We build heavy hydraulic lifting gear and sell it through dealers to riggers, shipyards and plant maintenance crews.
They ask us for a self-locking hydraulic cube jack: a stage jack that raises a load in steps on a tower of loose cribbing blocks.

1. It lifts and holds 500 kN, with a side load of 1.5% of that at full height.
2. It gets under a load 550 mm above the floor and takes it to 1.75 m with the standard set of blocks.
3. In use it stands within 650 mm of width and 850 mm of depth, everything included.
4. It runs on the customer's pump: 700 bar, 0.9 L/min, two hoses on 3/8-18 NPT couplers. Raising the full load by 1 m takes no more than 20 minutes of pump running.
5. A burst hose or a dead pump must never drop the load. Between steps the load stands on steel, not on oil.
6. One person adds and removes blocks from one side, standing on the floor. No block weighs more than 15 kg, and no hand goes under a load that only oil is holding.
7. The load's underside may be 4 degrees out of level. At least 40 mm of height can be set by hand before lifting.
8. The base without its blocks weighs no more than 300 kg. It moves by crane hook, or on a pallet truck with forks 160 mm wide, 685 mm over their outsides and 85 mm high when lowered.
9. It works in open yards, in rain and grit. Dealers change seals, valves and springs with hand tools and a hoist.
10. We plan 200 a year at a factory cost of 9,000 euros with blocks. We are a plate, machining and welding shop, with no money for casting patterns or forging dies.

---

**Where the tower grows**

Blocks could go in at the top, but then someone handles them at 1.75 m beside the load. I feed them in at the bottom. The plunger lifts the whole tower, two locks catch it, the plunger goes down, and the next block slides in over a table at 326 mm.

**How tall a block**

A step needs more stroke than one block. The gap over a new block must clear its 14 mm pins, so it is 20 mm. The lifting plate therefore rises 145 mm to the locks' level, and 11 mm more lets the locks snap in: 156 mm in all for a 125 mm block.

A 200 mm block would add 75 mm of stroke and put the saddle at 571 mm, past the 550 mm limit. A 100 mm block would need a quarter more plates, pins and milling for the same height. Nine blocks reach 1,766 mm with the saddle screwed in, barely enough, so the set has ten.

**One cylinder under the middle**

Two cylinders beside the tower would have to be kept in step, so I use one.

- A 95 mm bore needs 705 bar for 500 kN, which the pump does not have.
- A 120 mm bore takes 24 minutes for a metre.
- A 100 mm bore has 7,854 mm²: 637 bar, and 82 s up. With an 80 mm rod it is 29 s down.

The barrel is 42CrMo4, 140 mm outside. Its hoop stress at the bore is 70 × (70² + 50²)/(70² − 50²) = 216 MPa. The rod is hard chromed, with a wiper against grit.

The lifting plate rests on the rod and carries a block plate 130 mm to either side. Its bending stress is 250 kN × 113 mm over a 260 × 45 mm section, about 320 MPa, so it is 42CrMo4 too. Beside the jaws its notches leave 174 mm, which carry 250 kN × 59 mm at about 250 MPa. Its stud is blind, because a through hole would cut the top face, which is in tension.

**Side load must not reach the rod**

7.5 kN at the top of the tower is about 12.8 kN m at the gland. At full stroke the piston's guide ring and the gland's are only 29 mm apart, so each would take about 440 kN sideways. No such ring survives that.

The lifting plate therefore has a carriage welded under it: two 28 mm cheeks running between jaws on the side walls, and an 18 mm apron running between the walls themselves. Six bought bronze strips, 220 mm long, slide on milled ways. Shims set 0.2 mm of play. The barrel floats 1 mm on its screws until it has lined itself up with the carriage.

With an eleventh block and the loaded tower's lean I estimate 23.5 kN m on the carriage. On the apron, strips of 200 × 28 mm would see 6 × 23.5 kN m/(28 × 200²) = 126 MPa at their ends, over their rated 100 MPa. On the cheeks they would see about as much fore and aft, since only 142 mm of their length is still between the jaws at full stroke.

- The cheeks' strips are 40 mm wide, for 126 × 28/40 = 88 MPa.
- Between the jaws' welds and the rear wall only 38 mm is free, so the apron's strips are 34 mm wide, for 6 × 23.5 kN m/(34 × 220²) = 86 MPa.
- They stand 6 and 8 mm over the edges of cheeks and apron. Over a 20 mm cheek and a 12 mm apron it would be 10 and 11 mm, and they would bend.

**Locks that shut by themselves**

Loose bars pushed in by hand would put hands beside a load on oil. Instead, a sprung steel bar lies on each side wall. The 22 degree ramps of a rising block push the bars apart, and they spring back under its ledges. Each opens 21 mm, where the ledges need 18 mm.

Four ledges share the load. Each bears on 18 × 40 mm: 125 kN gives 174 MPa, and about 200 MPa on the side that the side load presses. The locks are 42CrMo4, on S355 seats and walls.

**Going down without a drop**

A small cylinder draws each lock back. Its 122 mm² needs 21 bar against the springs' 254 N. At 700 bar it pulls 8.6 kN, while a lock under 250 kN resists with 25 kN on each face at a friction of only 0.1. It cannot pull a lock from under the full load.

A timing valve, pushed by a bolt on the carriage, passes release oil only above 139 mm of lift. Below that the locks spring in, ready for the next ledges.

A counterbalance valve is flanged straight onto the barrel, with no hose or tube between it and the load. At rated load it opens at (850 − 637)/(2 + 0.36) = 90 bar of retract pressure, after the locks have moved.

If someone advances with the retract coupler shut, the rod side would reach 700 × 7,854/2,827 = 1,940 bar. A safety valve there opens at 750 bar.

**Blocks one person can lift**

A solid block of this size would weigh over 70 kg, and a cast one needs a pattern. Mine has two 40 mm plates of 42CrMo4 joined by two 30 mm bars: 2 × 4.7 + 2 × 1.25 = 11.9 kg. Plates are flame cut and milled, bars and pins turned. Twenty plates in a jack are a lot of milling, so the cost aim decides it: one plate shape throughout.

**Meeting the load**

The end block carries an M56 × 4 screw with 50 mm of travel and a cap that tilts 5 degrees on a sphere. Its beam has a 30 mm belly under the screw, where the nut's bore takes half the section.

**Frame, forks and covers**

The frame is mostly laser-cut S355 plate, welded and then faced and drilled, which needs no dies. Both sides use the same bent skirt, with its underside at 97 mm, 12 mm over lowered forks. Oil blocks and lever hang on the right wall, under the lock housing, to save width.

Lines are 6 × 1.5 mm stainless tube, bent in house. They stand rain, and hoop stress at the bore is 117 MPa at 700 bar. Valves, release cylinders, seals, strips, couplers and load rings are bought, because 200 a year does not pay for developing them. The customer's hoses end at the two couplers, which point forward.

**Assembly and service**

Jaws are welded to the walls and their ways milled before the frame is closed. Jaws and carriage are preheated, since 42CrMo4 cracks if welded cold. Cylinder and carriage go in from above as one unit, then locks, valves, tubes, front wall and covers.

Lock springs and valves come out once the covers are off, except the counterbalance valve. For that and for seals, the locks, striker and tubes come off and the cylinder is hoisted out. Its four screws are reached only from underneath, so the base must be raised or tipped.

**Check against the brief**

1. 500 kN: not shown on pressure. The tower's weight and friction come on top of 637 bar. 23.5 kN m presses the cheeks' strips with 3 × 23.5 kN m/142 mm = 496 kN in all; at a friction of 0.1 that costs 50 kN, or 63 bar, and nothing is left of the pump's 700. Friction has to be worked out, and the bore enlarged if it is that high. Strength is to be tested; I estimate up to 495 MPa at the window corner over a block's foot notch. Side load: not met yet, and to be tested. Under 23.5 kN m the strips see up to about 96 of their rated 100 MPa once their screw holes and end chamfers are counted. Cheeks of 20 mm would see an estimated 550 MPa; at 28 mm it is 550 × 20/28 = 393 MPa. But the rod then comes up to the gland's lip: its clearance in the gland has to be worked out.
2. Height: met, 496 mm lowest and 1,891 mm highest, or 1,941 mm with the screw out.
3. Space: met, 568 mm over the load rings' bolts and 738 mm deep with the table.
4. Supply: met. Eight full strokes up and down take 14.8 minutes.
5. Holding: not met yet. Between steps the locks hold, during them the valve on the barrel; hose failure is to be tested. One weakness: with the lever set to lower and the plate just under the tower, retract oil can pull the locks from under a light load, which then drops up to 6 mm onto the plate. Each lock needs a lip that hooks into the ledges until the tower is lifted; their bearing stress has to be worked out again.
6. Blocks: met for the cribbing blocks, 12 kg, fed from the front while the tower stands on the locks. No detent holds a block at the rear bar; the pins draw it in from 6 mm short. Any further out, the load would stand on the pins' tips: the lifting plate needs a catch that snaps in only with the block home. The end block, about 41 kg, misses the limit and needs two people or a hoist. It must therefore stay in the base, pinned for transport, 240 + 41 = 281 kg in all; I ask the buyer whether it may then pass 15 kg.
7. Saddle: met, 5 degrees and 50 mm.
8. Moving: about 240 kg by estimate, met. With the end block in, the hook or forks carry 281 kg, which leaves 19 kg for the lock lips, the block catch and the transport pin. These are estimates, so the complete base must be weighed. A crane lifts it by two 1 t load rings, with a spreader beam to keep the slings off the lock covers. The forks fit, with 4.5 mm beside the base.
9. Weather and service: to be tested. The locks are blackened and slide on greased seats, which need regreasing.
10. Cost: not costed; that must be done against the 9,000 euros before release. The repeated block plate, shared skirt, welded plate frame and bought valves serve it.

One more weak spot: while lifting, the load enters the floor under the barrel. Spread through the 20 mm ground plate to a 180 mm circle, that is about 20 MPa, so a weak floor needs a steel spreader. It is still to be sized, and under a load at 550 mm it may be no thicker than 550 − 496 = 54 mm.

**Open points**

- The model that follows still lacks the lock lips, the block catch, the floor spreader and the transport pin.
- Rod clearance, strip friction, lock lips, block catch, floor spreader and costing hold up its release, as do the tests and the buyer's answer.
- The transport pin can follow before delivery.

design.py (build123d, millimetres) builds the pieces and their assembly, and ends with product, the parts list, where each made piece names the folder of its shop programs. Its other words: bodies: what moves as one, the first standing still; joins: how the copies of a body hold; joints: a tree, each at 0 in the pose drawn; after: joints that move first; holds_by: the pair that keeps a setting, or hand, or load; stops: copies that meet at the end of a range; followers: pushed along until they touch; springs: their two ends; order: each copy with the way it comes from, and how far; show: about six seconds of the product at work; slack: loose by nature, but captive; carries: the load of its use; yearly: how many are made in a year; spec: the ratings, loads, sizes and flows of such a product; drives: what moves each axis; tools: tool points with their payload. Part 1 of 3:

FILE: design.py
"""Self-locking cube jack, 500 kN: a hydraulic stage jack that builds a tower of cribbing blocks on two sprung locks.

x runs along the front, the feed table points to -y, z is up."""
from math import cos, radians, sin, tan
from typing import NamedTuple

from build123d import *


# ---------------------------------------------------------------- main sizes
PITCH = 125  # height of one cribbing block
BLOCKS = 10  # under the end block; an eleventh takes the jack to its greatest height
STROKE = 156
LEDGE_Z = 470  # the tower stands on the locks here
DECK_Z = 325  # top of the lifting plate when it is down
LOCK_TRAVEL = 21
RATED_N = 500_000
WORKING_BAR = 700

# ---------------------------------------------------------------- cribbing block
BLOCK_HALF = 150  # over the ledges, and over the two plates
PLATE_T = 40
PLATE_Y = BLOCK_HALF - PLATE_T / 2
POST_IN, POST_OUT = 90, 130
EAR_H, EAR_R = 18, 10
RAMP_ANGLE, RAMP_R = 22, 125
RUNG_T, LOW_RUNG_Z, HIGH_RUNG_Z = 8, 4, 76
WINDOW_R, WINDOW_LOW_R = 18, 28  # the lower corners bridge the notches
FOOT_IN, FOOT_RUN, FOOT_R = 74, 12, 12
NOTCH_X, NOTCH_Z, NOTCH_D, NOTCH_FLARE = 85, 1, 12, 1  # the lifting plate's pins run through these
BAR_X, BAR_Z, BAR_D, BAR_RECESS = 110, 58, 30, 3
BAR_L = 2 * (BLOCK_HALF - PLATE_T + BAR_RECESS)
PIN_X, PIN_D, PIN_IN, PIN_OUT, PIN_NOSE, PIN_NOSE_ANGLE = 106, 12, 16, 14, 10, 25  # they draw a block in from 6 off
PIN_TIGHT = 0.03
SLOT_W, SLOT_L, SLOT_DEPTH, SLOT_LEAD = 13, 15, 15, 1.5

# ---------------------------------------------------------------- end block and saddle
LEG_H, ARCH_FOOT, ARCH_TOP, ARCH_H, ARCH_R = 56, 55, 25, 21, 12
LEG_SCREW_X, LEG_DOWEL_X = 66, 106
CAP_H, CAP_WAIST, CAP_R = 60, 72, 11
BELLY_H, BELLY_FLAT, BELLY_ANGLE = 30, 24, 22  # between the legs, a belly carries the bending past the nut's bore
BELLY_END = BELLY_FLAT + BELLY_H / tan(radians(BELLY_ANGLE))
GRIP_X, GRIP_Z, GRIP_D = 114, 40, 22
GRIP_L = 2 * (BLOCK_HALF - PLATE_T) - 0.2
GRIP_BORE_D, GRIP_BORE_DEPTH = 26, 15
NUT_D, NUT_COLLAR_D, NUT_COLLAR_H, NUT_TIGHT = 70, 92, 12, 0.05
SADDLE_M, SADDLE_P, SADDLE_THREAD_L, SADDLE_TRAVEL = 56, 4, 106, 50
SADDLE_RELIEF_D, SADDLE_RELIEF_L = 50, 8
NUT_L = SADDLE_THREAD_L - SADDLE_TRAVEL
STOP_D, STOP_T = 66, 6  # meets the nut at full extension
COLLAR_D, COLLAR_H, TOMMY_D, TOMMY_Z, TOMMY_DEPTH = 80, 17, 6, 7, 9
SADDLE_H, SADDLE_D, SADDLE_T = 55, 74, 22  # top of the tilting cap over the end block, and the cap itself
BALL_R, BALL_FLAT_D, TILT = 40, 18, 5
BALL_Z = SADDLE_H - NUT_COLLAR_H  # centre of the sphere, over the nut
KEEPER_L = 30

# ---------------------------------------------------------------- base frame
BASE_HALF = 178
GROUND_T, GROUND_FRONT, GROUND_REAR = 20, -186, 176
DRAIN_X, DRAIN_Y = 125, 130  # the drains also hold the plate on the mill
WALL_T, WALL_HALF, WALL_TOP = 25, 168, 402
WALL_IN = BASE_HALF - WALL_T
REAR_T, REAR_OPENING = 15, (92, 222, 30)
FRONT_T, FRONT_SCREW_X, FRONT_SCREW_Z = 10, 166, (56, 137, 218)
SILL_Z, SILL_HALF, SHELF_Z, HORN_Z, HORN_IN = 300, 90, DECK_Z - 6, 380, 142
HATCH_Z, HATCH_W, HATCH_H, HATCH_SCREWS = 86, 100, 110, (80, 90)
HATCH_OPENING = (60, 70, 10)
COVER_T, COVER_R, COVER_GAP = 2, 2, 0.5
SKIRT_T, SKIRT_R, SKIRT_HALF, SKIRT_REACH = 3, 3, 175, 72
SKIRT_BOTTOM, SKIRT_KNEE, SKIRT_TOP = 97, 121, 218
SKIRT_ROOT = SKIRT_KNEE + SKIRT_REACH - SKIRT_T  # the slope is 45 degrees
SKIRT_SCREW_Y, SKIRT_SCREW_Z = (-147, -50, 50, 147), 206
SKIRT_NOTCH_W, SKIRT_NOTCH_RUN, SKIRT_HOLE_D, SKIRT_HOLE_X = 50, 85, 14, 39
SKIRT_RIB_Y = (-SKIRT_HALF, -SKIRT_NOTCH_W / 2 - SKIRT_T, SKIRT_NOTCH_W / 2, SKIRT_HALF - SKIRT_T)
LUG_Y, LUG_W, LUG_L = 56, 20, 25  # they tie the skirt's floor to the wall
LUG_Z = SKIRT_BOTTOM + SKIRT_T + LUG_W / 2

# ---------------------------------------------------------------- locks and their housings
HOUSING_IN, HOUSING_OUT, HOUSING_FRONT, HOUSING_REAR, HOUSING_TOP = 160, 245, -195, 225, 476
SEAT_IN, SEAT_T = 134, 30
SEAT_TOP = WALL_TOP + SEAT_T
SEAT_NOTCH_W, SEAT_NOTCH_X, SEAT_NOTCH_R = 52, 155, 6.5  # the ledges of a block pass here
ENTRY_LEAD = (3, 10)  # on the corners of seats and locks that a block's posts pass
HOUSING_SCREW_Y, HOUSING_SCREW_X, HOUSING_SCREW_Z = (-158, -39, 80, 199), 204, 417
SLIT_X, SLIT_W, SLIT_Z = (170, 204), 5, (436, 468)
LOCK_IN, LOCK_W, LOCK_HALF = 132, 39, 186
LOCK_RIM, LOCK_LEAD = 3, 5
LOCK_H = LEDGE_Z + LOCK_RIM - SEAT_TOP
NEST_W, NEST_L, NEST_R = 20, 44, 2.5  # a ledge stands in each nest
NEST_LEAD, NEST_SLOPE = (SEAT_NOTCH_W - NEST_L) / 2, 30  # any ledge that has passed the notch slides into its nest
GUIDE_Y, GUIDE_Z, GUIDE_L, GUIDE_D = 85, 16, 50, 12
GIB_T, GIB_W, GIB_REACH, GIB_PLAY, CHANNEL_W = 6, 30, 42, 0.3, 32  # a gib lies in each channel of a lock
GUIDE_BLOCK = (20, 64, LOCK_H - GIB_T + GIB_PLAY)
GUIDE_SCREW_X, GUIDE_SCREW_Y = 11, 21
LOCK_BACK = LOCK_IN + LOCK_W
GUIDE_X = LOCK_BACK + LOCK_TRAVEL
SPRING_POCKET_D, SPRING_SEAT = 27, 15
SPRING_POCKET = GUIDE_L - GUIDE_BLOCK[0] - LOCK_TRAVEL
LOCK_SPRING = dict(wire=2.2, outer=26, active_coils=6, free_length=67, fitted_length=SPRING_POCKET + LOCK_TRAVEL + SPRING_SEAT)  # 65 N shut, 127 N open
INDICATOR_W = SLIT_X[1] - SLIT_W / 2 - LOCK_BACK  # the red flag enters the outer slit as soon as its lock is not home
INDICATOR_Y, INDICATOR_LEG, INDICATOR_H, INDICATOR_SCREW_Y = -191.5, 38, 34, (161, 176)
RELEASE_BODY, RELEASE_BORE, RELEASE_ROD = (50.5, 52, 40), 16, 10
RELEASE_GLAND, RELEASE_COLLAR, RELEASE_PISTON, RELEASE_SCREW = 12, 3, 10, (8.5, 18)
RELEASE_PORT_X, RELEASE_PORT_Z = (24, 41.5), 31  # rod side and cap side
LOCK_WEB, ROD_END_BORE, ROD_END_GAP = 8, 21, 0.5  # the rod can pull its lock, but neither push it nor hold it open
ROD_END_X = LOCK_BACK - LOCK_WEB - ROD_END_GAP
REAR_GUIDE_HALF, REAR_GUIDE_W, REAR_GUIDE_SCREW_X = 128, 20, 80
REAR_GUIDE_Y = BLOCK_HALF + 0.5
LINK_Y, LINK_T, LINK_STAND, LINK_BORE = 0, 14, 14, 22  # a shackle's eye goes in between link and cover
LINK_EYE_R, LINK_BOW_R, LINK_DROP, LINK_OPENING = 19, 28, 55, (46, 30)
LINK_PLAY, LINK_THREAD = 0.3, 18

# ---------------------------------------------------------------- cylinder
BORE, ROD, BARREL_D = 100, 80, 140
BARREL_FLOOR, SUMP_D, SUMP_DEPTH = 24, 60, 9
BARREL_Z, BARREL_PILOT_D, BARREL_PILOT_H = GROUND_T, 40, 5
BARREL_FLOAT, BARREL_SCREW_SINK = 1, 11  # the barrel lines itself up with the carriage before its screws are tightened
BARREL_SCREW_R = 60
PISTON_H, PISTON_D, PISTON_LAND = 39, 99.6, 3
GLAND_NOSE, GLAND_NOSE_D, GLAND_PILOT, GLAND_THREAD = 6, 96, 12, 20
MOUTH_D, MOUTH_LEAD = 102, 4  # the upper port opens in this counterbore, where no seal touches it
GLAND_M, GLAND_P, GLAND_BORE = 110, 2, 80.5
GLAND_H = GLAND_NOSE + GLAND_PILOT + GLAND_THREAD
GLAND_Z = BARREL_FLOOR + PISTON_H + STROKE  # over the barrel's foot
BARREL_H = GLAND_Z + GLAND_H
PORT_LOW, PORT_HIGH = BARREL_FLOOR - 6, GLAND_Z + GLAND_NOSE / 2
PORT_FACE = BARREL_D / 2 - 1.5
FLAT_Y, FLAT_H = 65, 30  # the holding valve is screwed to this flat
CUP_W, CUP_H, CUP_GROOVE, CUP_LIP = 5, 7, 8, 0.35  # each lip is drawn into the face that it presses on
RING_T, RING_H = 1.5, 8
PISTON_GROOVES = [(PISTON_LAND + i * (CUP_GROOVE + PISTON_LAND), d) for i, d in enumerate((BORE - 2 * CUP_W, BORE - 2 * RING_T, BORE - 2 * CUP_W))]
GLAND_RING_Z, GLAND_CUP_Z, WIPER_Z, WIPER_H, WIPER_W = 4, 20, 32, 4, 4
GLAND_SEAL_Z, GLAND_SEAL_W, GLAND_SEAL_D, BACK_UP_T = 8, 5.5, 97.2, 1.4
SPANNER_R = 49

# ---------------------------------------------------------------- lifting plate and the carriage under it
LIFT_T, LIFT_LEAD = 45, 1
LIFT_NOTCH_X, LIFT_NOTCH_Y, LIFT_R = 87, (71, 110), 11  # clears the jaws
LIFT_Z = DECK_Z - LIFT_T
PLUNGER_L = LIFT_Z - BARREL_Z - BARREL_FLOOR
STUD_L, STUD_HOLE = 30, 18  # a blind stud leaves the plate's tension face whole
LIFT_PIN_OUT = 3.5
JAW_Y, JAW_T, JAW_REACH, JAW_Z = 75, 30, 62, (100, DECK_Z - 1.5)
STRIP_L, STRIP_W, STRIP_T, STRIP_LEAD, STRIP_SINK, STRIP_SCREWS = 220, 34, 10, 2, 1, (-75, 0, 75)
CHEEK_STRIP_W = 40  # wider than the apron's: at full stroke much of their length has left the jaws
WAY_W, WAY_CUT = STRIP_W + 4, 1  # milled on the jaws, the walls and the carriage after welding
JAW_WAY_W = CHEEK_STRIP_W + 4
SHIM_T, STRIP_PLAY = 1, 0.2  # frame and carriage are measured, and each shim is picked, 0.5 to 1.5 thick, to leave this play
STRIP_STACK = SHIM_T + STRIP_T + STRIP_PLAY
CARRIAGE_Z = GROUND_T + 5
STRIP_Z = CARRIAGE_Z + STRIP_L / 2
CHEEK_X, CHEEK_T, CHEEK_HALF = WALL_IN - JAW_REACH + JAW_WAY_W / 2, 28, JAW_Y - STRIP_STACK
CHEEK_ARCH = 70  # lets the lifting plate bend without prying at the welds
APRON_Y, APRON_T, APRON_HALF = 142, 18, WALL_IN + WAY_CUT - STRIP_STACK
APRON_SLOT, APRON_SHOULDER, APRON_R = (30, 70), 250, 20  # the apron keeps its full width past the ends of its strips
TRACK_Y = APRON_Y - APRON_T / 2
FIXING_Z = (95, 185)  # holes that hold cheeks and apron on the mill
GUARD_T, GUARD_H = 3, 140
STRIKER_X, STRIKER_Z, STRIKER_T, STRIKER_W = -60, 36, 20, 20
STRIKER_FOOT, STRIKER_SCREW_X = (60, 8), 20  # the foot stays clear of the rear wall

# ---------------------------------------------------------------- oil circuit
TUBE_D, TUBE_WALL, TUBE_R = 6, 1.5, 12
FITTING_STUD, FITTING_SEAT, FITTING_L, FITTING_AF = 8, 10, 25, 14
PORT_D, PORT_P, PORT_DRILL = 10.24, 0.941, 8.75  # 1/8-27 NPT at its gauge plane, ASME B1.20.1; the 1:16 taper is drawn straight
TEE_H = 17
FACE_PORT_D, FACE_RING, FACE_RECESS = 3, (4, 1.5), (7.2, 1.15)  # the ports under both valves, with their O-rings
GALLERY_X = 33  # plane of the tubes and galleries, from the right wall
ADVANCE_Z, RETRACT_Z = 266, 346
COUPLER_BLOCK_W, COUPLER_BLOCK_Y, COUPLER_BLOCK_Z = 62, (-124, -82), (248, 366)
COUPLER_X, COUPLER_SCREW_Z, TETHER = 40, (288, 327), (11, 305)  # the tether's screw is for the couplers' dust caps
NPT_D, NPT_P, NPT_L, NPT_DRILL = 17.05, 1.411, 12, 15.1  # 3/8-18 NPT at its gauge plane, ASME B1.20.1; the 1:16 taper is drawn straight
RISE_Y, RISE_ANGLE = -5, 35
MANIFOLD_W, MANIFOLD_Y, MANIFOLD_Z = 50, (136, 221), (250, 392)
MANIFOLD_WEB, MANIFOLD_NOTCH, WEB_GALLERY_X = 24, (282, 362), 16  # the mode valve sits in the notch
MANIFOLD_SCREWS = ((146, 294), (146, 350))
RELIEF_Y, RETURN_Z = 192, 376
VALVE_Y, VALVE_Z, VALVE_D, VALVE_SCREW_R, VALVE_GRIP = 187, 326, 68, 26.5, 19  # the mode valve
ROTOR_Z, ROTOR_D, ROTOR_T, ROTOR_SHAFT, ROTOR_END, ROTOR_FLATS = 7, 42, 8, 20, 16, 12
ROD_TUBE_Y, VENT_Y, LOCK_TUBE_Y, REAR_TUBE_Y = 177, 185, 193, 204  # planes of the tubes
CLOSING_Z, CLOSING_X, LOCK_TUBE_X = (306, 286), (120, 96), (-25, -118)  # right and left
RISER_Y, RISER_KNEE, PISTON_TUBE_X, RELEASE_KNEE = 108, 110, 110, 60  # corners of the tubes
HOLDING_X, HOLDING_Y, HOLDING_Z, HOLDING_PAD = (-30, 40), (71, 101), (1, 45), 50  # over the barrel's foot
HOLDING_INLET_X, HOLDING_PORT_Z, HOLDING_TOP_Y, HOLDING_SCREW = 20, 30, 84, (17, 9)
TIMING_BODY, TIMING_Z, TIMING_AXIS = (48, 36, 90), 248, (28, 19)
TIMING_TRAVEL, TIMING_PORT_X, TIMING_SCREWS = 22, 10, ((10, 11), (10, 29))
TIMING_X, TIMING_Y, TIMING_TIP = STRIKER_X - TIMING_AXIS[0], WALL_HALF + TIMING_AXIS[1], TIMING_Z - TIMING_TRAVEL - 5
STRIKER_TOP = TIMING_TIP + TIMING_TRAVEL - 2 - STROKE  # the bolt is set to leave the valve 2 of its travel; it then switches 6 below the ledges' level
TIMING_WORK_Z, TIMING_FEED_Z = ADVANCE_Z + 24, ADVANCE_Z + 36

# ---------------------------------------------------------------- controls and covers
LEVER_ANGLE, LEVER_T, LEVER_L, LEVER_W, LEVER_HUB = 35, 5, 172, 12, 20
LEVER_X = MANIFOLD_W + 0.3
SECTOR_R, SECTOR_MARGIN = 123, 8
DETENT_R, DETENT_ANGLE, DETENT_D, DETENT_NECK, DETENT_TRAVEL = 108.5, 24, 12, 6, 6
DETENT_Y = round(VALVE_Y - DETENT_R * cos(radians(DETENT_ANGLE)), 1)
DETENT_Z = round(VALVE_Z - DETENT_R * sin(radians(DETENT_ANGLE)), 1)
DETENT_GUIDE_D, DETENT_GUIDE_L = 14, 14
DETENT_POST_D, DETENT_POST_L, DETENT_POST_BORE = 22, 49, 36
DETENT_SPRING = dict(wire=1.2, outer=13, active_coils=6, free_length=31, fitted_length=round(LEVER_X - DETENT_GUIDE_L - DETENT_POST_L + DETENT_POST_BORE, 1))
KNOB_D, KNOB_H, KNOB_THREAD = 34, 18, 10
HANDLE_D, HANDLE_L = 18, 50
HANDLE_TIGHT, BARB_H, BARB_L, BARBS = 0.6, 0.8, 6, (14, 24, 34)
PANEL_FRONT, PANEL_BOTTOM, PANEL_NOTCH = 72, 207, (176, 360)
PANEL_SCREW_Y, PANEL_SCREW_Z, PANEL_POST_D = 87, (224, 386), 10
PANEL_POST_L = HOUSING_OUT - COVER_T - BASE_HALF - 1.6
BACK_Y, BACK_BOTTOM = 214, 33
BACK_SCREWS = ((-135, 70), (135, 70), (-135, 330), (135, 350))
BACK_POST_L = BACK_Y - COVER_T - WALL_HALF
TIE_SCREW_X = 148

# ---------------------------------------------------------------- feed table
TABLE_T, TABLE_R, TABLE_HALF, TABLE_FRONT, TABLE_REAR = 4, 4, BLOCK_HALF + 1.5, -510, -194  # the rails lead a block between the locks and over the plate's pins
TABLE_Z = DECK_Z + 1  # a block slides down the deck's tongues onto the lifting plate, and up them again
TONGUE_OUT, TONGUE_KNEE, TONGUE_TIP, TONGUE_ANGLE = 138, -178, -BLOCK_HALF - 2, 5
TABLE_BOTTOM, RAIL_KNEE, RAIL_LIP, RAIL_FLARE = 277, 357, 22, 32
TABLE_SCREW_Y, TABLE_SCREW_Z = (-478, -346, -214), 290
TABLE_NOTCH = (120, 40, 10)
RAIL_FOOT_X, RAIL_FOOT_Z, RAIL_SCREW_X, RAIL_SCREW_Z = 183, (TABLE_BOTTOM, 349), 171, (292, 336)

# ---------------------------------------------------------------- screws (ISO 261, ISO 273, ISO 4762, ISO 10642)
SCREW_GRIP = 26  # under the head of each M8 x 40
COARSE = {6: 1, 8: 1.25, 10: 1.5, 12: 1.75, 16: 2}
CLEARANCE = {6: 6.6, 8: 9, 10: 11, 12: 13.5, 16: 17.5}
HEAD_BORE = {6: 11, 8: 15, 10: 18}
CAP_HEAD = {6: 10, 8: 13, 10: 16, 12: 18, 16: 24}
KEY = {6: 5, 8: 6, 10: 8, 12: 10, 16: 14}
SUNK_HEAD = 2.24  # diameters
DOWEL_D, DOWEL_L, DOWEL_PRESS, DOWEL_SLIP = 8.01, 20, 7.98, 8.05  # 8 m6, and its holes

PX, NX, PY, NY, PZ, NZ = (1, 0, 0), (-1, 0, 0), (0, 1, 0), (0, -1, 0), (0, 0, 1), (0, 0, -1)
SIDES = (1, -1)
LOW = (Align.MIN, Align.MIN, Align.MIN)
STANDING = (Align.CENTER, Align.CENTER, Align.MIN)
HANGING = (Align.CENTER, Align.CENTER, Align.MAX)


# ================================================================ holes, as the design cuts them and the programs drill them
class Bore(NamedTuple):
    kind: str  # drill, gallery (ends in the drill's point), flat (flat-bottomed), ream, tap or sink
    at: tuple
    along: tuple
    d: float
    depth: float
    through: bool = False
    pitch: float = 0


def drilled(at, along, d, depth, through=False):
    return [Bore("drill", at, along, d, depth, through)]


def gallery(at, along, d, depth):
    return [Bore("gallery", at, along, d, depth)]


def reamed(at, along, d, depth, through=False):
    return [Bore("ream", at, along, d, depth, through)]


def spot_faced(at, along, d, depth):
    return [Bore("flat", at, along, d, depth)]


def tapped(at, along, d, depth, through=False, pitch=None):
    return [Bore("tap", at, along, d, depth, through, pitch or COARSE[d])]


def counterbored(at, along, m, thickness, depth, d=None):
    return drilled(at, along, CLEARANCE[m], thickness, True) + spot_faced(at, along, d or HEAD_BORE[m], depth)


def sunk(at, along, d):
    return [Bore("sink", at, along, d, d / 2)]


def countersunk(at, along, m, thickness):
    return drilled(at, along, CLEARANCE[m], thickness, True) + sunk(at, along, SUNK_HEAD * m)


def port(at, along):
    """1/8-27 NPT for a tube fitting or a plug, sealed with anaerobic sealant."""
    return tapped(at, along, PORT_D, FITTING_STUD + 2, pitch=PORT_P)


def facing(at, out):
    return Location(Plane(at, z_dir=out))


def cut_holes(holes):
    for hole in holes:
        with Locations(facing(hole.at, hole.along)):
            if hole.kind == "sink":
                Cone(hole.d / 2, 0, hole.depth, align=STANDING, mode=Mode.SUBTRACT)
            else:
                Cylinder(hole.d / 2, hole.depth, align=STANDING, mode=Mode.SUBTRACT)
            if hole.kind == "gallery":
                with Locations((0, 0, hole.depth)):
                    Cone(hole.d / 2, 0, hole.d / 2 / tan(radians(70)), align=STANDING, mode=Mode.SUBTRACT)


def handed(holes, side):
    """The holes of a right-hand piece, or of its mirror image."""
    return [h._replace(at=(side * h.at[0], *h.at[1:]), along=(side * h.along[0], *h.along[1:])) for h in holes]


def rounded_outline(corners, plane=Plane.XY):
    """A sketch through corners (u, v) or (u, v, radius)."""
    with BuildSketch(plane) as sketch:
        with BuildLine():
            Polyline(*[c[:2] for c in corners], close=True)
        make_face()
        for u, v, r in (c for c in corners if len(c) == 3):
            fillet(sketch.vertices().sort_by_distance((u, v))[0], r)
    return sketch.sketch


def both_halves(half):
    """The corners of a symmetric outline from those of its right half."""
    return [*half, *[(-c[0], *c[1:]) for c in reversed(half)]]


def turn(section):
    """Revolves the half section (radius, z) about z, in the piece that is being built."""
    revolve(rounded_outline(section, Plane.XZ), axis=Axis.Z)


def hexagon(across, z, height, mode=Mode.ADD):
    with BuildSketch(Plane.XY.offset(z)) as sketch:
        RegularPolygon(across / 2, 6, major_radius=False)
    extrude(sketch.sketch, height, mode=mode)


# ================================================================ cribbing block
def foot_holes(face):
    mouths = [((s * NOTCH_X, face * PLATE_T / 2, NOTCH_Z), (0, -face, 0)) for s in SIDES]
    return [h for at, along in mouths for h in drilled(at, along, NOTCH_D, PLATE_T / 2) + sunk(at, along, NOTCH_D + 2 * NOTCH_FLARE)]


def pin_slots(lead=0):
    with BuildSketch() as slots:
        with GridLocations(2 * PIN_X, 0, 2, 1):
            SlotOverall(SLOT_L + 2 * lead, SLOT_W + 2 * lead)
    return slots.sketch


def cut_pin_slots():
    extrude(pin_slots(), SLOT_DEPTH, mode=Mode.SUBTRACT)
    extrude(pin_slots(SLOT_LEAD), SLOT_LEAD, taper=45, mode=Mode.SUBTRACT)


def block_plate_outline():
    ramp_top = EAR_H + (BLOCK_HALF - POST_OUT) / tan(radians(RAMP_ANGLE))
    return rounded_outline(both_halves([
        (FOOT_IN - FOOT_RUN, LOW_RUNG_Z, FOOT_R), (FOOT_IN, 0), (BLOCK_HALF, 0), (BLOCK_HALF, EAR_H, EAR_R),
        (POST_OUT, ramp_top, RAMP_R), (POST_OUT, PITCH), (POST_IN, PITCH), (POST_IN, HIGH_RUNG_Z + RUNG_T, WINDOW_R)]), Plane.XZ)


def block_plate_window():
    return rounded_outline(both_halves([(POST_IN, LOW_RUNG_Z + RUNG_T, WINDOW_LOW_R), (POST_IN, HIGH_RUNG_Z, WINDOW_R)]), Plane.XZ)


def block_plate_holes():
    holes = foot_holes(1) + foot_holes(-1)
    for s in SIDES:
        holes += countersunk((s * BAR_X, -PLATE_T / 2, BAR_Z), PY, 12, PLATE_T)
        holes += spot_faced((s * BAR_X, PLATE_T / 2, BAR_Z), NY, BAR_D + 0.2, BAR_RECESS)
        holes += reamed((s * PIN_X, 0, PITCH), NZ, PIN_D, PIN_IN + 2)
    return holes


def make_block_plate():
    with BuildPart() as plate:
        extrude(block_plate_outline(), PLATE_T / 2, both=True)
        extrude(block_plate_window(), PLATE_T / 2, both=True, mode=Mode.SUBTRACT)
        cut_pin_slots()
        cut_holes(block_plate_holes())
    return plate.part


def rod_section(d, length, edge=0.5):
    return [(0, 0), (d / 2 - edge, 0), (d / 2, edge), (d / 2, length - edge), (d / 2 - edge, length), (0, length)]


def end_holes(length, m, depth):
    return tapped((0, 0, 0), PZ, m, depth) + tapped((0, 0, length), NZ, m, depth)


BLOCK_BAR = rod_section(BAR_D, BAR_L, 1)
BLOCK_BAR_HOLES = end_holes(BAR_L, 12, 26)


def make_block_bar():
    with BuildPart() as bar:
        turn(BLOCK_BAR)
        cut_holes(BLOCK_BAR_HOLES)
    return bar.part


PIN_R = (PIN_D + PIN_TIGHT) / 2
BLOCK_PIN = [(0, -PIN_IN), (PIN_R - 0.5, -PIN_IN), (PIN_R, 1.5 - PIN_IN), (PIN_R, PIN_OUT - PIN_NOSE),
             (PIN_R - PIN_NOSE * tan(radians(PIN_NOSE_ANGLE)), PIN_OUT), (0, PIN_OUT)]


def make_block_pin():
    with BuildPart() as pin:
        turn(BLOCK_PIN)
    return pin.part


# ================================================================ end block and saddle
def end_leg_outline():
    return rounded_outline(both_halves([(ARCH_TOP, ARCH_H, ARCH_R), (ARCH_FOOT, 0), (BLOCK_HALF, 0), (BLOCK_HALF, EAR_H, EAR_R), (POST_OUT, LEG_H)]), Plane.XZ)


def end_leg_holes():
    holes = foot_holes(1) + foot_holes(-1)
    for s in SIDES:
        holes += tapped((s * LEG_SCREW_X, 0, LEG_H), NZ, 10, 23)
        holes += reamed((s * LEG_DOWEL_X, 0, LEG_H), NZ, DOWEL_PRESS, 14)
    return holes


def make_end_leg():
    with BuildPart() as leg:
        extrude(end_leg_outline(), PLATE_T / 2, both=True)
        cut_pin_slots()
        cut_holes(end_leg_holes())
    return leg.part


def end_cap_outline():
    """Wide over its two legs, and narrow between them."""
    inner = BLOCK_HALF - PLATE_T
    return rounded_outline(both_halves([(POST_OUT, -BLOCK_HALF), (POST_OUT, -inner), (CAP_WAIST, -inner, CAP_R), (CAP_WAIST, inner, CAP_R), (POST_OUT, inner), (POST_OUT, BLOCK_HALF)]))


LEG_SCREWS = [(s * LEG_SCREW_X, t * PLATE_Y) for s in SIDES for t in SIDES]
LEG_SCREW_HOLES = [h for x, y in LEG_SCREWS for h in countersunk((x, y, CAP_H), NZ, 10, CAP_H)]


def end_cap_holes():
    holes = []
    for s in SIDES:
        for t in SIDES:
            holes += counterbored((s * GRIP_X, t * BLOCK_HALF, GRIP_Z), (0, -t, 0), 12, PLATE_T, GRIP_BORE_DEPTH, GRIP_BORE_D)
            holes += reamed((s * LEG_DOWEL_X, t * PLATE_Y, 0), PZ, DOWEL_SLIP, 10)
    return holes


def make_end_cap():
    with BuildPart() as cap:
        extrude(end_cap_outline(), CAP_H)
        extrude(rounded_outline(both_halves([(BELLY_FLAT, -BELLY_H), (BELLY_END, 0)]), Plane.YZ), CAP_WAIST, both=True)
        Hole(NUT_D / 2)
        cut_holes(end_cap_holes() + LEG_SCREW_HOLES)
    return cap.part


END_GRIP = rod_section(GRIP_D, GRIP_L)
END_GRIP_HOLES = end_holes(GRIP_L, 12, 26)


def make_end_grip():
    with BuildPart() as grip:
        turn(END_GRIP)
        cut_holes(END_GRIP_HOLES)
    return grip.part


NUT_R = (NUT_D + NUT_TIGHT) / 2
SADDLE_NUT = [(SADDLE_M / 2, -NUT_L), (NUT_R - 1, -NUT_L), (NUT_R, 3 - NUT_L), (NUT_R, -NUT_COLLAR_H), (NUT_COLLAR_D / 2, -NUT_COLLAR_H),
              (NUT_COLLAR_D / 2, -0.5), (NUT_COLLAR_D / 2 - 0.5, 0), (SADDLE_M / 2, 0)]


def make_saddle_nut():
    with BuildPart() as nut:
        turn(SADDLE_NUT)
    return nut.part


KEEPER_Z = BALL_Z - BALL_R - 0.5
SADDLE_SCREW = [(0, -SADDLE_THREAD_L), (SADDLE_M / 2 - 3, -SADDLE_THREAD_L), (SADDLE_M / 2, 3 - SADDLE_THREAD_L), (SADDLE_M / 2, -SADDLE_RELIEF_L),
                (SADDLE_RELIEF_D / 2, -SADDLE_RELIEF_L), (SADDLE_RELIEF_D / 2, 0), (COLLAR_D / 2 - 1, 0), (COLLAR_D / 2, 1), (COLLAR_D / 2, COLLAR_H - 1),
                (COLLAR_D / 2 - 1, COLLAR_H), (0, COLLAR_H)]
KEEPER_HOLE = tapped((0, 0, KEEPER_Z), NZ, 6, 13)
STOP_SCREW_HOLE = tapped((0, 0, -SADDLE_THREAD_L), PZ, 8, 17)
TOMMY_HOLES = [h for x, y, _ in (PX, NX, PY, NY) for h in drilled((x * COLLAR_D / 2, y * COLLAR_D / 2, TOMMY_Z), (-x, -y, 0), TOMMY_D, TOMMY_DEPTH)]


def make_saddle_screw():
    with BuildPart() as screw:
        turn(SADDLE_SCREW)
        with BuildSketch(Plane.XZ):
            with Locations((0, BALL_Z)):
                Circle(BALL_R)
                Rectangle(BALL_R, BALL_R, align=(Align.MIN, Align.MAX), mode=Mode.INTERSECT)
        revolve(axis=Axis.Z, mode=Mode.SUBTRACT)
        with Locations((0, 0, KEEPER_Z)):
            Cylinder(BALL_FLAT_D / 2, BALL_R, align=STANDING, mode=Mode.SUBTRACT)
        cut_holes(KEEPER_HOLE + STOP_SCREW_HOLE + TOMMY_HOLES)
    return screw.part


SADDLE_STOP_HOLES = countersunk((0, 0, STOP_T), NZ, 8, STOP_T)


def make_saddle_stop():
    with BuildPart() as stop:
        Cylinder(STOP_D / 2, STOP_T, align=STANDING)
        cut_holes(SADDLE_STOP_HOLES)
    return stop.part


KEEPER_DEPTH = round(BALL_Z - KEEPER_Z - KEEPER_L + 1, 1)  # leaves the keeper's head 1 clear
SADDLE_CAP_HOLES = (drilled((0, 0, 0), NZ, 11, BALL_R, True) + spot_faced((0, 0, 0), NZ, 16, KEEPER_DEPTH)
                    + spot_faced((0, 0, -BALL_R), PZ, 16, BALL_R - KEEPER_DEPTH - 4))


def make_saddle_cap():
    """The origin is the centre of the sphere that it tilts on."""
    with BuildPart() as cap:
        with BuildSketch(Plane.XZ):
            Circle(BALL_R)
            with Locations((0, -SADDLE_T)):
                Rectangle(BALL_R, BALL_R, align=(Align.MIN, Align.MAX), mode=Mode.INTERSECT)
        revolve(axis=Axis.Z)
        turn([(0, -SADDLE_T), (SADDLE_D / 2 - 1, -SADDLE_T), (SADDLE_D / 2, 1 - SADDLE_T), (SADDLE_D / 2, -2), (SADDLE_D / 2 - 2, 0), (0, 0)])
        cut_holes(SADDLE_CAP_HOLES)
    return cap.part


# ================================================================ welded frame
BARREL_SCREWS = [(round(s * BARREL_SCREW_R * cos(radians(45)), 1), round(t * BARREL_SCREW_R * sin(radians(45)), 1)) for s in SIDES for t in SIDES]
GROUND_HOLES = [h for x, y in BARREL_SCREWS
                for h in drilled((x, y, 0), PZ, 10 + 2 * BARREL_FLOAT, GROUND_T, True) + spot_faced((x, y, 0), PZ, HEAD_BORE[10] + 2 * BARREL_FLOAT, BARREL_SCREW_SINK)]
DRAINS = [h for s in SIDES for t in SIDES for h in drilled((s * DRAIN_X, t * DRAIN_Y, 0), PZ, CLEARANCE[8], GROUND_T, True)]


def ground_outline():
    with BuildSketch() as outline:
        add(rounded_outline(both_halves([(BASE_HALF, GROUND_FRONT, 4), (BASE_HALF, GROUND_REAR, 4)])))
        Circle(BARREL_PILOT_D / 2, mode=Mode.SUBTRACT)
    return outline.sketch


def make_ground_plate():
    with BuildPart() as plate:
        extrude(ground_outline(), GROUND_T)
        cut_holes(GROUND_HOLES + DRAINS)
    return plate.part


def side_wall_outline():
    return rounded_outline(both_halves([(WALL_HALF, GROUND_T), (WALL_HALF, WALL_TOP)]), Plane.YZ)


COUPLER_SCREW_Y = sum(COUPLER_BLOCK_Y) / 2


def side_wall_holes(side):
    """x = 0 is the wall's outer face."""
    holes = [h for z in FRONT_SCREW_Z for h in tapped((FRONT_SCREW_X - BASE_HALF, -WALL_HALF, z), PY, 8, 22)]
    holes += [h for y in SKIRT_SCREW_Y for h in tapped((0, y, SKIRT_SCREW_Z), NX, 6, 12)]
    if side > 0:
        holes += [h for y, z in (*MANIFOLD_SCREWS, *[(COUPLER_SCREW_Y, z) for z in COUPLER_SCREW_Z]) for h in tapped((0, y, z), NX, 8, 18)]
        holes += [h for z in PANEL_SCREW_Z for h in tapped((0, PANEL_SCREW_Y, z), NX, 6, 12)]
        holes += tapped((0, DETENT_Y, DETENT_Z), NX, 10, 13)
    return handed(holes, side)


def lug_screw_holes(side):
    return handed([h for s in SIDES for h in drilled((0, s * LUG_Y, LUG_Z), NX, CLEARANCE[8], WALL_T, True)], side)


def side_wall(side):
    """The apron's strip runs in the track on its inner face."""
    with BuildPart() as wall:
        extrude(side_wall_outline(), WALL_T, dir=(-side, 0, 0))
        with Locations((-side * WALL_T, TRACK_Y, GROUND_T)):
            Box(2 * WAY_CUT, WAY_W, WALL_TOP, align=STANDING, mode=Mode.SUBTRACT)
        cut_holes(side_wall_holes(side) + lug_screw_holes(side))
    return wall.part


def make_right_wall():
    return side_wall(1)


def make_left_wall():
    return side_wall(-1)


def make_guide_jaw():
    """A pair on each side wall guides a cheek of the carriage. x = 0 is its free edge, y = 0 its running face."""
    with BuildPart() as jaw:
        with Locations((0, -WAY_CUT, 0)):
            Box(JAW_REACH, JAW_T, JAW_Z[1] - JAW_Z[0], align=(Align.MIN, Align.MIN, Align.CENTER))
        Box(JAW_WAY_W, WAY_CUT, JAW_Z[1] - JAW_Z[0], align=(Align.MIN, Align.MAX, Align.CENTER), mode=Mode.SUBTRACT)
    return jaw.part


def rear_wall_outline():
    """The striker and the two cylinder tubes pass through its opening."""
    half, lintel, radius = REAR_OPENING
    return rounded_outline(both_halves([(half, lintel, radius), (half, GROUND_T), (WALL_IN, GROUND_T), (WALL_IN, WALL_TOP), (SEAT_IN, WALL_TOP), (SEAT_IN, SEAT_TOP)]), Plane.XZ)


def rear_wall_holes():
    """y = 0 is the wall's outer face."""
    holes = [h for x, z in TIMING_SCREWS for h in tapped((TIMING_X + x, 0, TIMING_Z + z), NY, 8, REAR_T, True)]
    holes += [h for x, z in BACK_SCREWS for h in tapped((x, 0, z), NY, 6, REAR_T, True)]
    return holes + [h for s in SIDES for h in tapped((s * REAR_GUIDE_SCREW_X, -REAR_T / 2, SEAT_TOP), NZ, 8, 16)]


def make_rear_wall():
    with BuildPart() as wall:
        extrude(rear_wall_outline(), REAR_T, dir=NY)
        cut_holes(rear_wall_holes())
    return wall.part


SEAT_OUT, SEAT_FRONT, SEAT_REAR = HOUSING_OUT - COVER_T, HOUSING_FRONT + COVER_T, HOUSING_REAR - COVER_T
GUIDE_SCREWS = [(GUIDE_X + GUIDE_SCREW_X, s * GUIDE_Y + t * GUIDE_SCREW_Y) for s in SIDES for t in SIDES]
RELEASE_SCREWS = [(GUIDE_X + RELEASE_SCREW[0], s * RELEASE_SCREW[1]) for s in SIDES]


def seat_outline(side):
    """x = 0 is the seat's inner edge."""
    corners = [(0, SEAT_FRONT + ENTRY_LEAD[1]), (ENTRY_LEAD[0], SEAT_FRONT), (SEAT_OUT - SEAT_IN, SEAT_FRONT), (SEAT_OUT - SEAT_IN, SEAT_REAR), (0, SEAT_REAR)]
    for y in (PLATE_Y, -PLATE_Y):
        near, far, deep = y + SEAT_NOTCH_W / 2, y - SEAT_NOTCH_W / 2, SEAT_NOTCH_X - SEAT_IN
        corners += [(0, near), (deep, near, SEAT_NOTCH_R), (deep, far, SEAT_NOTCH_R), (0, far)]
    return rounded_outline([(side * c[0], *c[1:]) for c in corners])


def seat_holes(side):
    z = HOUSING_SCREW_Z - WALL_TOP
    holes = [h for x, y in GUIDE_SCREWS + RELEASE_SCREWS for h in tapped((x - SEAT_IN, y, SEAT_T), NZ, 8, 17)]
    holes += [h for y in HOUSING_SCREW_Y for h in tapped((SEAT_OUT - SEAT_IN, y, z), NX, 6, 12)]
    holes += tapped((SEAT_OUT - SEAT_IN, LINK_Y, z), NX, 12, 20)
    holes += tapped((HOUSING_SCREW_X - SEAT_IN, SEAT_FRONT, z), PY, 6, 12)
    holes += [h for x in (HOUSING_SCREW_X, TIE_SCREW_X) for h in tapped((x - SEAT_IN, SEAT_REAR, z), NY, 6, 12)]
    return handed(holes, side)


def lock_seat(side):
    with BuildPart() as seat:
        extrude(seat_outline(side), SEAT_T, dir=PZ)
        cut_holes(seat_holes(side))
    return seat.part


def make_right_seat():
    return lock_seat(1)


def make_left_seat():
    return lock_seat(-1)


# ================================================================ front wall, hatch and skirts
HATCH_POINTS = [(s * HATCH_SCREWS[0] / 2, t * HATCH_SCREWS[1] / 2) for s in SIDES for t in SIDES]


def front_wall_outline():
    with BuildSketch(Plane.XZ) as outline:
        add(rounded_outline(both_halves([
            (BASE_HALF, GROUND_T), (BASE_HALF, WALL_TOP - 1), (HORN_IN, WALL_TOP - 1), (HORN_IN, WALL_TOP - 4), (WALL_IN, HORN_Z, 5), (WALL_IN, SHELF_Z, 2),
            (SILL_HALF, SHELF_Z, 2), (SILL_HALF, SILL_Z, 5)])))
        with Locations((0, HATCH_Z)):
            RectangleRounded(*HATCH_OPENING, mode=Mode.SUBTRACT)
    return outline.sketch


def front_wall_holes():
    """y = 0 is the wall's outer face."""
    holes = [h for s in SIDES for z in FRONT_SCREW_Z for h in countersunk((s * FRONT_SCREW_X, 0, z), PY, 8, FRONT_T)]
    holes += [h for x, z in HATCH_POINTS for h in tapped((x, 0, HATCH_Z + z), PY, 6, FRONT_T, True)]
    return holes + [h for s in SIDES for z in RAIL_SCREW_Z for h in tapped((s * RAIL_SCREW_X, 0, z), PY, 6, FRONT_T, True)]


def make_front_wall():
    with BuildPart() as wall:
        extrude(front_wall_outline(), FRONT_T, dir=PY)
        cut_holes(front_wall_holes())
    return wall.part


def make_hatch():
    with BuildPart() as hatch:
        with BuildSketch():
            RectangleRounded(HATCH_W, HATCH_H, 5)
            with Locations(*HATCH_POINTS):
                Circle(CLEARANCE[6] / 2, mode=Mode.SUBTRACT)
        extrude(amount=COVER_T)
    return hatch.part


SKIRT_SLIP = SKIRT_T * tan(radians(22.5))  # how far a 45 degree corner moves from one face of the sheet to the other


def make_skirt():
    """The pallet truck lifts under it. x = 0 is the side wall."""
    t, inner, outer = SKIRT_T, SKIRT_R, SKIRT_R + SKIRT_T
    with BuildPart() as skirt:
        extrude(rounded_outline([
            (0, SKIRT_BOTTOM), (SKIRT_REACH, SKIRT_BOTTOM, outer), (SKIRT_REACH, SKIRT_KNEE, outer), (t, SKIRT_ROOT, inner), (t, SKIRT_TOP), (0, SKIRT_TOP),
            (0, SKIRT_ROOT - SKIRT_SLIP, outer), (SKIRT_REACH - t, SKIRT_KNEE - SKIRT_SLIP, inner), (SKIRT_REACH - t, SKIRT_BOTTOM + t, inner), (0, SKIRT_BOTTOM + t)],
            Plane.XZ), SKIRT_HALF, both=True)
        with BuildSketch(Plane((t, 0, SKIRT_ROOT), x_dir=(1, 0, -1), z_dir=(1, 0, 1))):
            SlotOverall(2 * SKIRT_NOTCH_RUN, SKIRT_NOTCH_W)
        extrude(amount=-2 * t, mode=Mode.SUBTRACT)
        with Locations((0, 0, SKIRT_ROOT - 2 * t)):
            Box(4 * t, SKIRT_NOTCH_W, SKIRT_TOP, align=STANDING, mode=Mode.SUBTRACT)
        cut_holes([h for y in SKIRT_SCREW_Y for h in drilled((0, y, SKIRT_SCREW_Z), PX, CLEARANCE[6], t)])
        cut_holes(drilled((SKIRT_HOLE_X, 0, SKIRT_BOTTOM), PZ, SKIRT_HOLE_D, t))
    return skirt.part


def make_skirt_rib():
    t = SKIRT_T
    with BuildPart() as rib:
        extrude(rounded_outline([(0, SKIRT_BOTTOM + t), (SKIRT_REACH - t, SKIRT_BOTTOM + t, SKIRT_R), (SKIRT_REACH - t, SKIRT_KNEE - SKIRT_SLIP, SKIRT_R),
                                 (2, SKIRT_ROOT - SKIRT_SLIP - 2), (0, SKIRT_ROOT - SKIRT_SLIP - 2)], Plane.XZ), t, dir=PY)
    return rib.part


LUG_HOLE = tapped((0, 0, 0), PX, 8, LUG_L, True)


def make_skirt_lug():
    """Welded to the skirt's floor, and screwed to the wall from inside. x = 0 is the wall."""
    with BuildPart() as lug:
        Box(LUG_L, LUG_W, LUG_W, align=(Align.MIN, Align.CENTER, Align.CENTER))
        cut_holes(LUG_HOLE)
    return lug.part


# ================================================================ locks
def lock_holes():
    """x = 0 is the face toward the tower, z = 0 the seat."""
    holes = spot_faced((0, 0, GUIDE_Z), PX, ROD_END_BORE, LOCK_W - LOCK_WEB) + drilled((0, 0, GUIDE_Z), PX, RELEASE_ROD + 2, LOCK_W, True)
    for s in SIDES:
        holes += spot_faced((LOCK_W, s * GUIDE_Y, GUIDE_Z), NX, SPRING_POCKET_D, SPRING_POCKET)
        holes += tapped((LOCK_W - SPRING_POCKET, s * GUIDE_Y, GUIDE_Z), NX, 10, 19)
        holes += [h for y in INDICATOR_SCREW_Y for h in tapped((LOCK_W, s * y, LOCK_H / 2), NX, 6, 12)]
    return holes


def lock_nest(y, lead=0):
    deep, half, r = NEST_W + lead, NEST_L / 2 + lead, NEST_R + lead
    return rounded_outline([(-deep, y - half), (deep, y - half, r), (deep, y + half, r), (-deep, y + half)], Plane.XY.offset(LOCK_H))


def lock_outline():
    half = [(0, LOCK_HALF - ENTRY_LEAD[1]), (ENTRY_LEAD[0], LOCK_HALF), (LOCK_W, LOCK_HALF)]
    return rounded_outline([*[(x, -y) for x, y in half], *reversed(half)])


def make_lock():
    """It slides on the greased seat, which alone guides it. The ramps of a rising block push on the bevel."""
    with BuildPart() as lock:
        extrude(lock_outline(), LOCK_H, dir=PZ)
        extrude(rounded_outline([(0, 0), (LOCK_LEAD * tan(radians(RAMP_ANGLE)), 0), (0, LOCK_LEAD)], Plane.XZ), LOCK_HALF, both=True, mode=Mode.SUBTRACT)
        for s in SIDES:
            extrude(lock_nest(s * PLATE_Y), LOCK_RIM, dir=NZ, mode=Mode.SUBTRACT)
            loft([lock_nest(s * PLATE_Y, NEST_LEAD), lock_nest(s * PLATE_Y).translate((0, 0, -NEST_LEAD * tan(radians(NEST_SLOPE))))], ruled=True, mode=Mode.SUBTRACT)
            with Locations((LOCK_W / 2, s * GUIDE_Y, LOCK_H)):
                Box(LOCK_W, CHANNEL_W, GIB_T, align=HANGING, mode=Mode.SUBTRACT)
        cut_holes(lock_holes())
    return lock.part


def make_lock_indicator():
    """x = 0 is the back of the lock. With the lock home its bend shows in the inner slit, and the outer slit is dark."""
    with BuildPart() as flag:
        extrude(angle_section(Plane.XY, (0, INDICATOR_Y), INDICATOR_W, INDICATOR_LEG), INDICATOR_H / 2, both=True)
        cut_holes([h for y in INDICATOR_SCREW_Y for h in drilled((0, -y, 0), PX, CLEARANCE[6], COVER_T)])
    return flag.part


LOCK_GUIDE_HOLES = (drilled((0, 0, GUIDE_Z), PX, CLEARANCE[12], GUIDE_BLOCK[0], True) + spot_faced((0, 0, GUIDE_Z), PX, SPRING_POCKET_D, SPRING_SEAT)
                    + [h for s in SIDES for h in drilled((GUIDE_SCREW_X, s * GUIDE_SCREW_Y, GUIDE_BLOCK[2]), NZ, CLEARANCE[8], GUIDE_BLOCK[2], True)])


def make_lock_guide():
    """Seats a spring, and stops the lock both ways; the lock's pin floats in its hole."""
    with BuildPart() as guide:
        Box(*GUIDE_BLOCK, align=(Align.MIN, Align.CENTER, Align.MIN))
        cut_holes(LOCK_GUIDE_HOLES)
    return guide.part


LOCK_GIB_HOLES = [h for s in SIDES for h in countersunk((GUIDE_SCREW_X, s * GUIDE_SCREW_Y, GIB_T), NZ, 8, GIB_T)]


def lock_gib_outline():
    front, back, wide = 0.5, 2 * GUIDE_SCREW_X, GUIDE_BLOCK[1] / 2
    half = [(-GIB_REACH, GIB_W / 2, 3), (front, GIB_W / 2), (front, wide), (back, wide, 3)]
    return rounded_outline([*[(x, -y, *r) for x, y, *r in half], *reversed(half)])


def make_lock_gib():
    """Its tongue keeps a block's ramps from tipping the lock. x = 0 is the guide's face."""
    with BuildPart() as gib:
        extrude(lock_gib_outline(), GIB_T, dir=PZ)
        cut_holes(LOCK_GIB_HOLES)
    return gib.part


def coil_spring(sizes):
    with BuildPart() as spring:
        Cylinder(sizes["outer"] / 2, sizes["fitted_length"], align=STANDING)
        Cylinder(sizes["outer"] / 2 - sizes["wire"], sizes["fitted_length"], align=STANDING, mode=Mode.SUBTRACT)
    return spring.part


def make_lock_spring():
    return coil_spring(LOCK_SPRING)


REAR_GUIDE_SCREW_Y = WALL_HALF - REAR_T / 2 - REAR_GUIDE_Y
REAR_GUIDE_HOLES = [h for s in SIDES for h in counterbored((s * REAR_GUIDE_SCREW_X, REAR_GUIDE_SCREW_Y, LOCK_H), NZ, 8, LOCK_H, LOCK_H - SCREW_GRIP)]


def make_rear_guide():
    """A wear bar; a block that is fed in stops against it."""
    with BuildPart() as guide:
        Box(2 * REAR_GUIDE_HALF, REAR_GUIDE_W, LOCK_H, align=(Align.CENTER, Align.MIN, Align.MIN))
        cut_holes(REAR_GUIDE_HOLES)
    return guide.part


# ================================================================ covers
BEND_OUT = COVER_R + COVER_T


def angle_section(plane, corner, along, down):
    """A sheet bent at right angles: its outer corner, and the signed lengths of its two legs."""
    (u, v), du, dv = corner, COVER_T * along / abs(along), COVER_T * down / abs(down)
    return rounded_outline([(u + along, v), (u, v, BEND_OUT), (u, v + down), (u + du, v + down), (u + du, v + dv, COVER_R), (u + along, v + dv)], plane)

def lock_cover(side):
    """x = 0 is its outer face, z = 0 its top."""
    width, drop, z = HOUSING_OUT - HOUSING_IN, HOUSING_TOP - WALL_TOP, HOUSING_SCREW_Z - HOUSING_TOP
    with BuildPart() as cover:
        extrude(angle_section(Plane.XZ.offset(-HOUSING_FRONT - BEND_OUT - COVER_GAP), (0, 0), -width, -drop), HOUSING_REAR - HOUSING_FRONT - 2 * (BEND_OUT + COVER_GAP), dir=PY)
        for end, inward in ((HOUSING_FRONT, 1), (HOUSING_REAR, -1)):
            extrude(angle_section(Plane.YZ.offset(-width), (end, 0), inward * 2 * BEND_OUT, -drop), width - BEND_OUT - COVER_GAP, dir=PX)
            with Locations((-width, end + inward * COVER_T / 2, -BEND_OUT - COVER_T)):  # the end closes the corner
                Box(width - COVER_T - COVER_GAP, COVER_T, drop - BEND_OUT - COVER_T, align=(Align.MIN, Align.CENTER, Align.MAX))
            with Locations((-COVER_T / 2, end + inward * (BEND_OUT + COVER_GAP), -BEND_OUT - COVER_T)):
                Box(COVER_T, 2 * (BEND_OUT + COVER_GAP), drop - BEND_OUT - COVER_T, align=HANGING)
            cut_holes(drilled((HOUSING_SCREW_X - HOUSING_OUT, end, z), (0, inward, 0), CLEARANCE[6], COVER_T))
        cut_holes([h for y in HOUSING_SCREW_Y for h in drilled((0, y, z), NX, CLEARANCE[6], COVER_T)] + drilled((0, LINK_Y, z), NX, CLEARANCE[12], COVER_T))
        with BuildSketch(Plane.XZ.offset(-HOUSING_FRONT)):
            with Locations(*[(x - HOUSING_OUT, sum(SLIT_Z) / 2 - HOUSING_TOP) for x in SLIT_X]):
                SlotOverall(SLIT_Z[1] - SLIT_Z[0], SLIT_W, rotation=90)
        extrude(amount=-COVER_T, mode=Mode.SUBTRACT)
        if side < 0:
            mirror(about=Plane.YZ, mode=Mode.REPLACE)
    return cover.part


def make_right_lock_cover():
    return lock_cover(1)


def make_left_lock_cover():
    return lock_cover(-1)


def make_tie_cover():
    """Closes the top between the two housings. y = 0 is its rear face, z = 0 its top."""
    with BuildPart() as cover:
        extrude(angle_section(Plane.YZ, (0, 0), HOUSING_IN - HOUSING_REAR, WALL_TOP - HOUSING_TOP), HOUSING_IN - COVER_GAP, both=True)
        cut_holes([h for s in SIDES for h in drilled((s * TIE_SCREW_X, 0, HOUSING_SCREW_Z - HOUSING_TOP), NY, CLEARANCE[6], COVER_T)])
    return cover.part


def make_back_cover():
    """Over the tubes and the timing valve. y = 0 is its rear face."""
    with BuildPart() as cover:
        for side, top in ((1, PANEL_BOTTOM), (-1, WALL_TOP - 1)):
            extrude(angle_section(Plane.XY.offset(BACK_BOTTOM), (side * BASE_HALF, 0), -side * BASE_HALF, WALL_HALF + COVER_GAP - BACK_Y), top - BACK_BOTTOM, dir=PZ)
        with Locations((0, -COVER_T, BACK_BOTTOM)):
            Box(BASE_HALF - BEND_OUT - 1, COVER_T, WALL_TOP - 1 - BACK_BOTTOM, align=LOW)
        cut_holes([h for x, z in BACK_SCREWS for h in drilled((x, 0, z), NY, CLEARANCE[6], COVER_T)])
    return cover.part


def make_control_cover():
    """x = 0 is its outer face. The relief valve stands out through the notch."""
    notch_y, notch_z = PANEL_NOTCH
    with BuildPart() as cover:
        extrude(angle_section(Plane.XY.offset(PANEL_BOTTOM), (0, HOUSING_REAR), BASE_HALF - HOUSING_OUT, PANEL_FRONT - HOUSING_REAR), notch_z - PANEL_BOTTOM, dir=PZ)
        with Locations((-COVER_T, PANEL_FRONT, notch_z)):
            Box(COVER_T, notch_y - PANEL_FRONT, WALL_TOP - COVER_GAP - notch_z, align=LOW)
        cut_holes([h for z in PANEL_SCREW_Z for h in drilled((0, PANEL_SCREW_Y, z), NX, CLEARANCE[6], COVER_T)] + drilled((0, DETENT_Y, DETENT_Z), NX, DETENT_NECK + 1, COVER_T))
    return cover.part


def stud_section(m, length):
    """A threaded end that points down from z = 0, with its relief."""
    root, relief = m / 2 - 0.75 * COARSE[m], 2 * COARSE[m]
    return [(0, -length), (root, -length), (m / 2, m / 2 - root - length), (m / 2, -relief), (root, -relief), (root, 0)]


PANEL_POST = [*stud_section(6, 11), (PANEL_POST_D / 2, 0), (PANEL_POST_D / 2, PANEL_POST_L - 0.3), (PANEL_POST_D / 2 - 0.3, PANEL_POST_L), (0, PANEL_POST_L)]
PANEL_POST_HOLES = tapped((0, 0, PANEL_POST_L), NZ, 6, 12) + drilled((0, PANEL_POST_D / 2, 12), NY, 4, PANEL_POST_D, True)


def make_panel_post():
    with BuildPart() as post:
        turn(PANEL_POST)
        cut_holes(PANEL_POST_HOLES)
    return post.part


# ================================================================ feed table
def make_table_deck():
    """z = 0 is its top. Two tongues bridge the front wall; a block that has cleared their tips is home."""
    t, drop, slope = TABLE_T, TABLE_BOTTOM - TABLE_Z, radians(TONGUE_ANGLE)
    tip = (TONGUE_KNEE - TONGUE_TIP) * tan(slope)
    half = [(TABLE_HALF, 0, TABLE_R + t), (TABLE_HALF, drop), (TABLE_HALF - t, drop), (TABLE_HALF - t, -t, TABLE_R)]
    with BuildPart() as deck:
        extrude(rounded_outline(both_halves(half), Plane.XZ.offset(-TABLE_FRONT)), TABLE_REAR - TABLE_FRONT, dir=PY)
        extrude(rounded_outline([(TABLE_REAR, 0), (TONGUE_KNEE, 0, TABLE_R + t), (TONGUE_TIP, tip), (TONGUE_TIP - t * sin(slope), tip - t * cos(slope)),
                                 (TONGUE_KNEE - t * tan(slope / 2), -t, TABLE_R), (TABLE_REAR, -t)], Plane.YZ), TONGUE_OUT, both=True)
        with BuildSketch():
            with Locations((0, TABLE_REAR - TABLE_NOTCH[1])):
                RectangleRounded(TABLE_NOTCH[0], 3 * TABLE_NOTCH[1], TABLE_NOTCH[2], align=(Align.CENTER, Align.MIN))
        extrude(amount=-2 * t, mode=Mode.SUBTRACT)
        cut_holes([h for s in SIDES for y in TABLE_SCREW_Y for h in drilled((s * TABLE_HALF, y, TABLE_SCREW_Z - TABLE_Z), (-s, 0, 0), CLEARANCE[6], t)])
    return deck.part


def rail_foot_holes(side):
    return handed([h for z in RAIL_SCREW_Z for h in drilled((RAIL_SCREW_X - TABLE_HALF, -WALL_HALF - FRONT_T, z), NY, CLEARANCE[6], TABLE_T, True)], side)
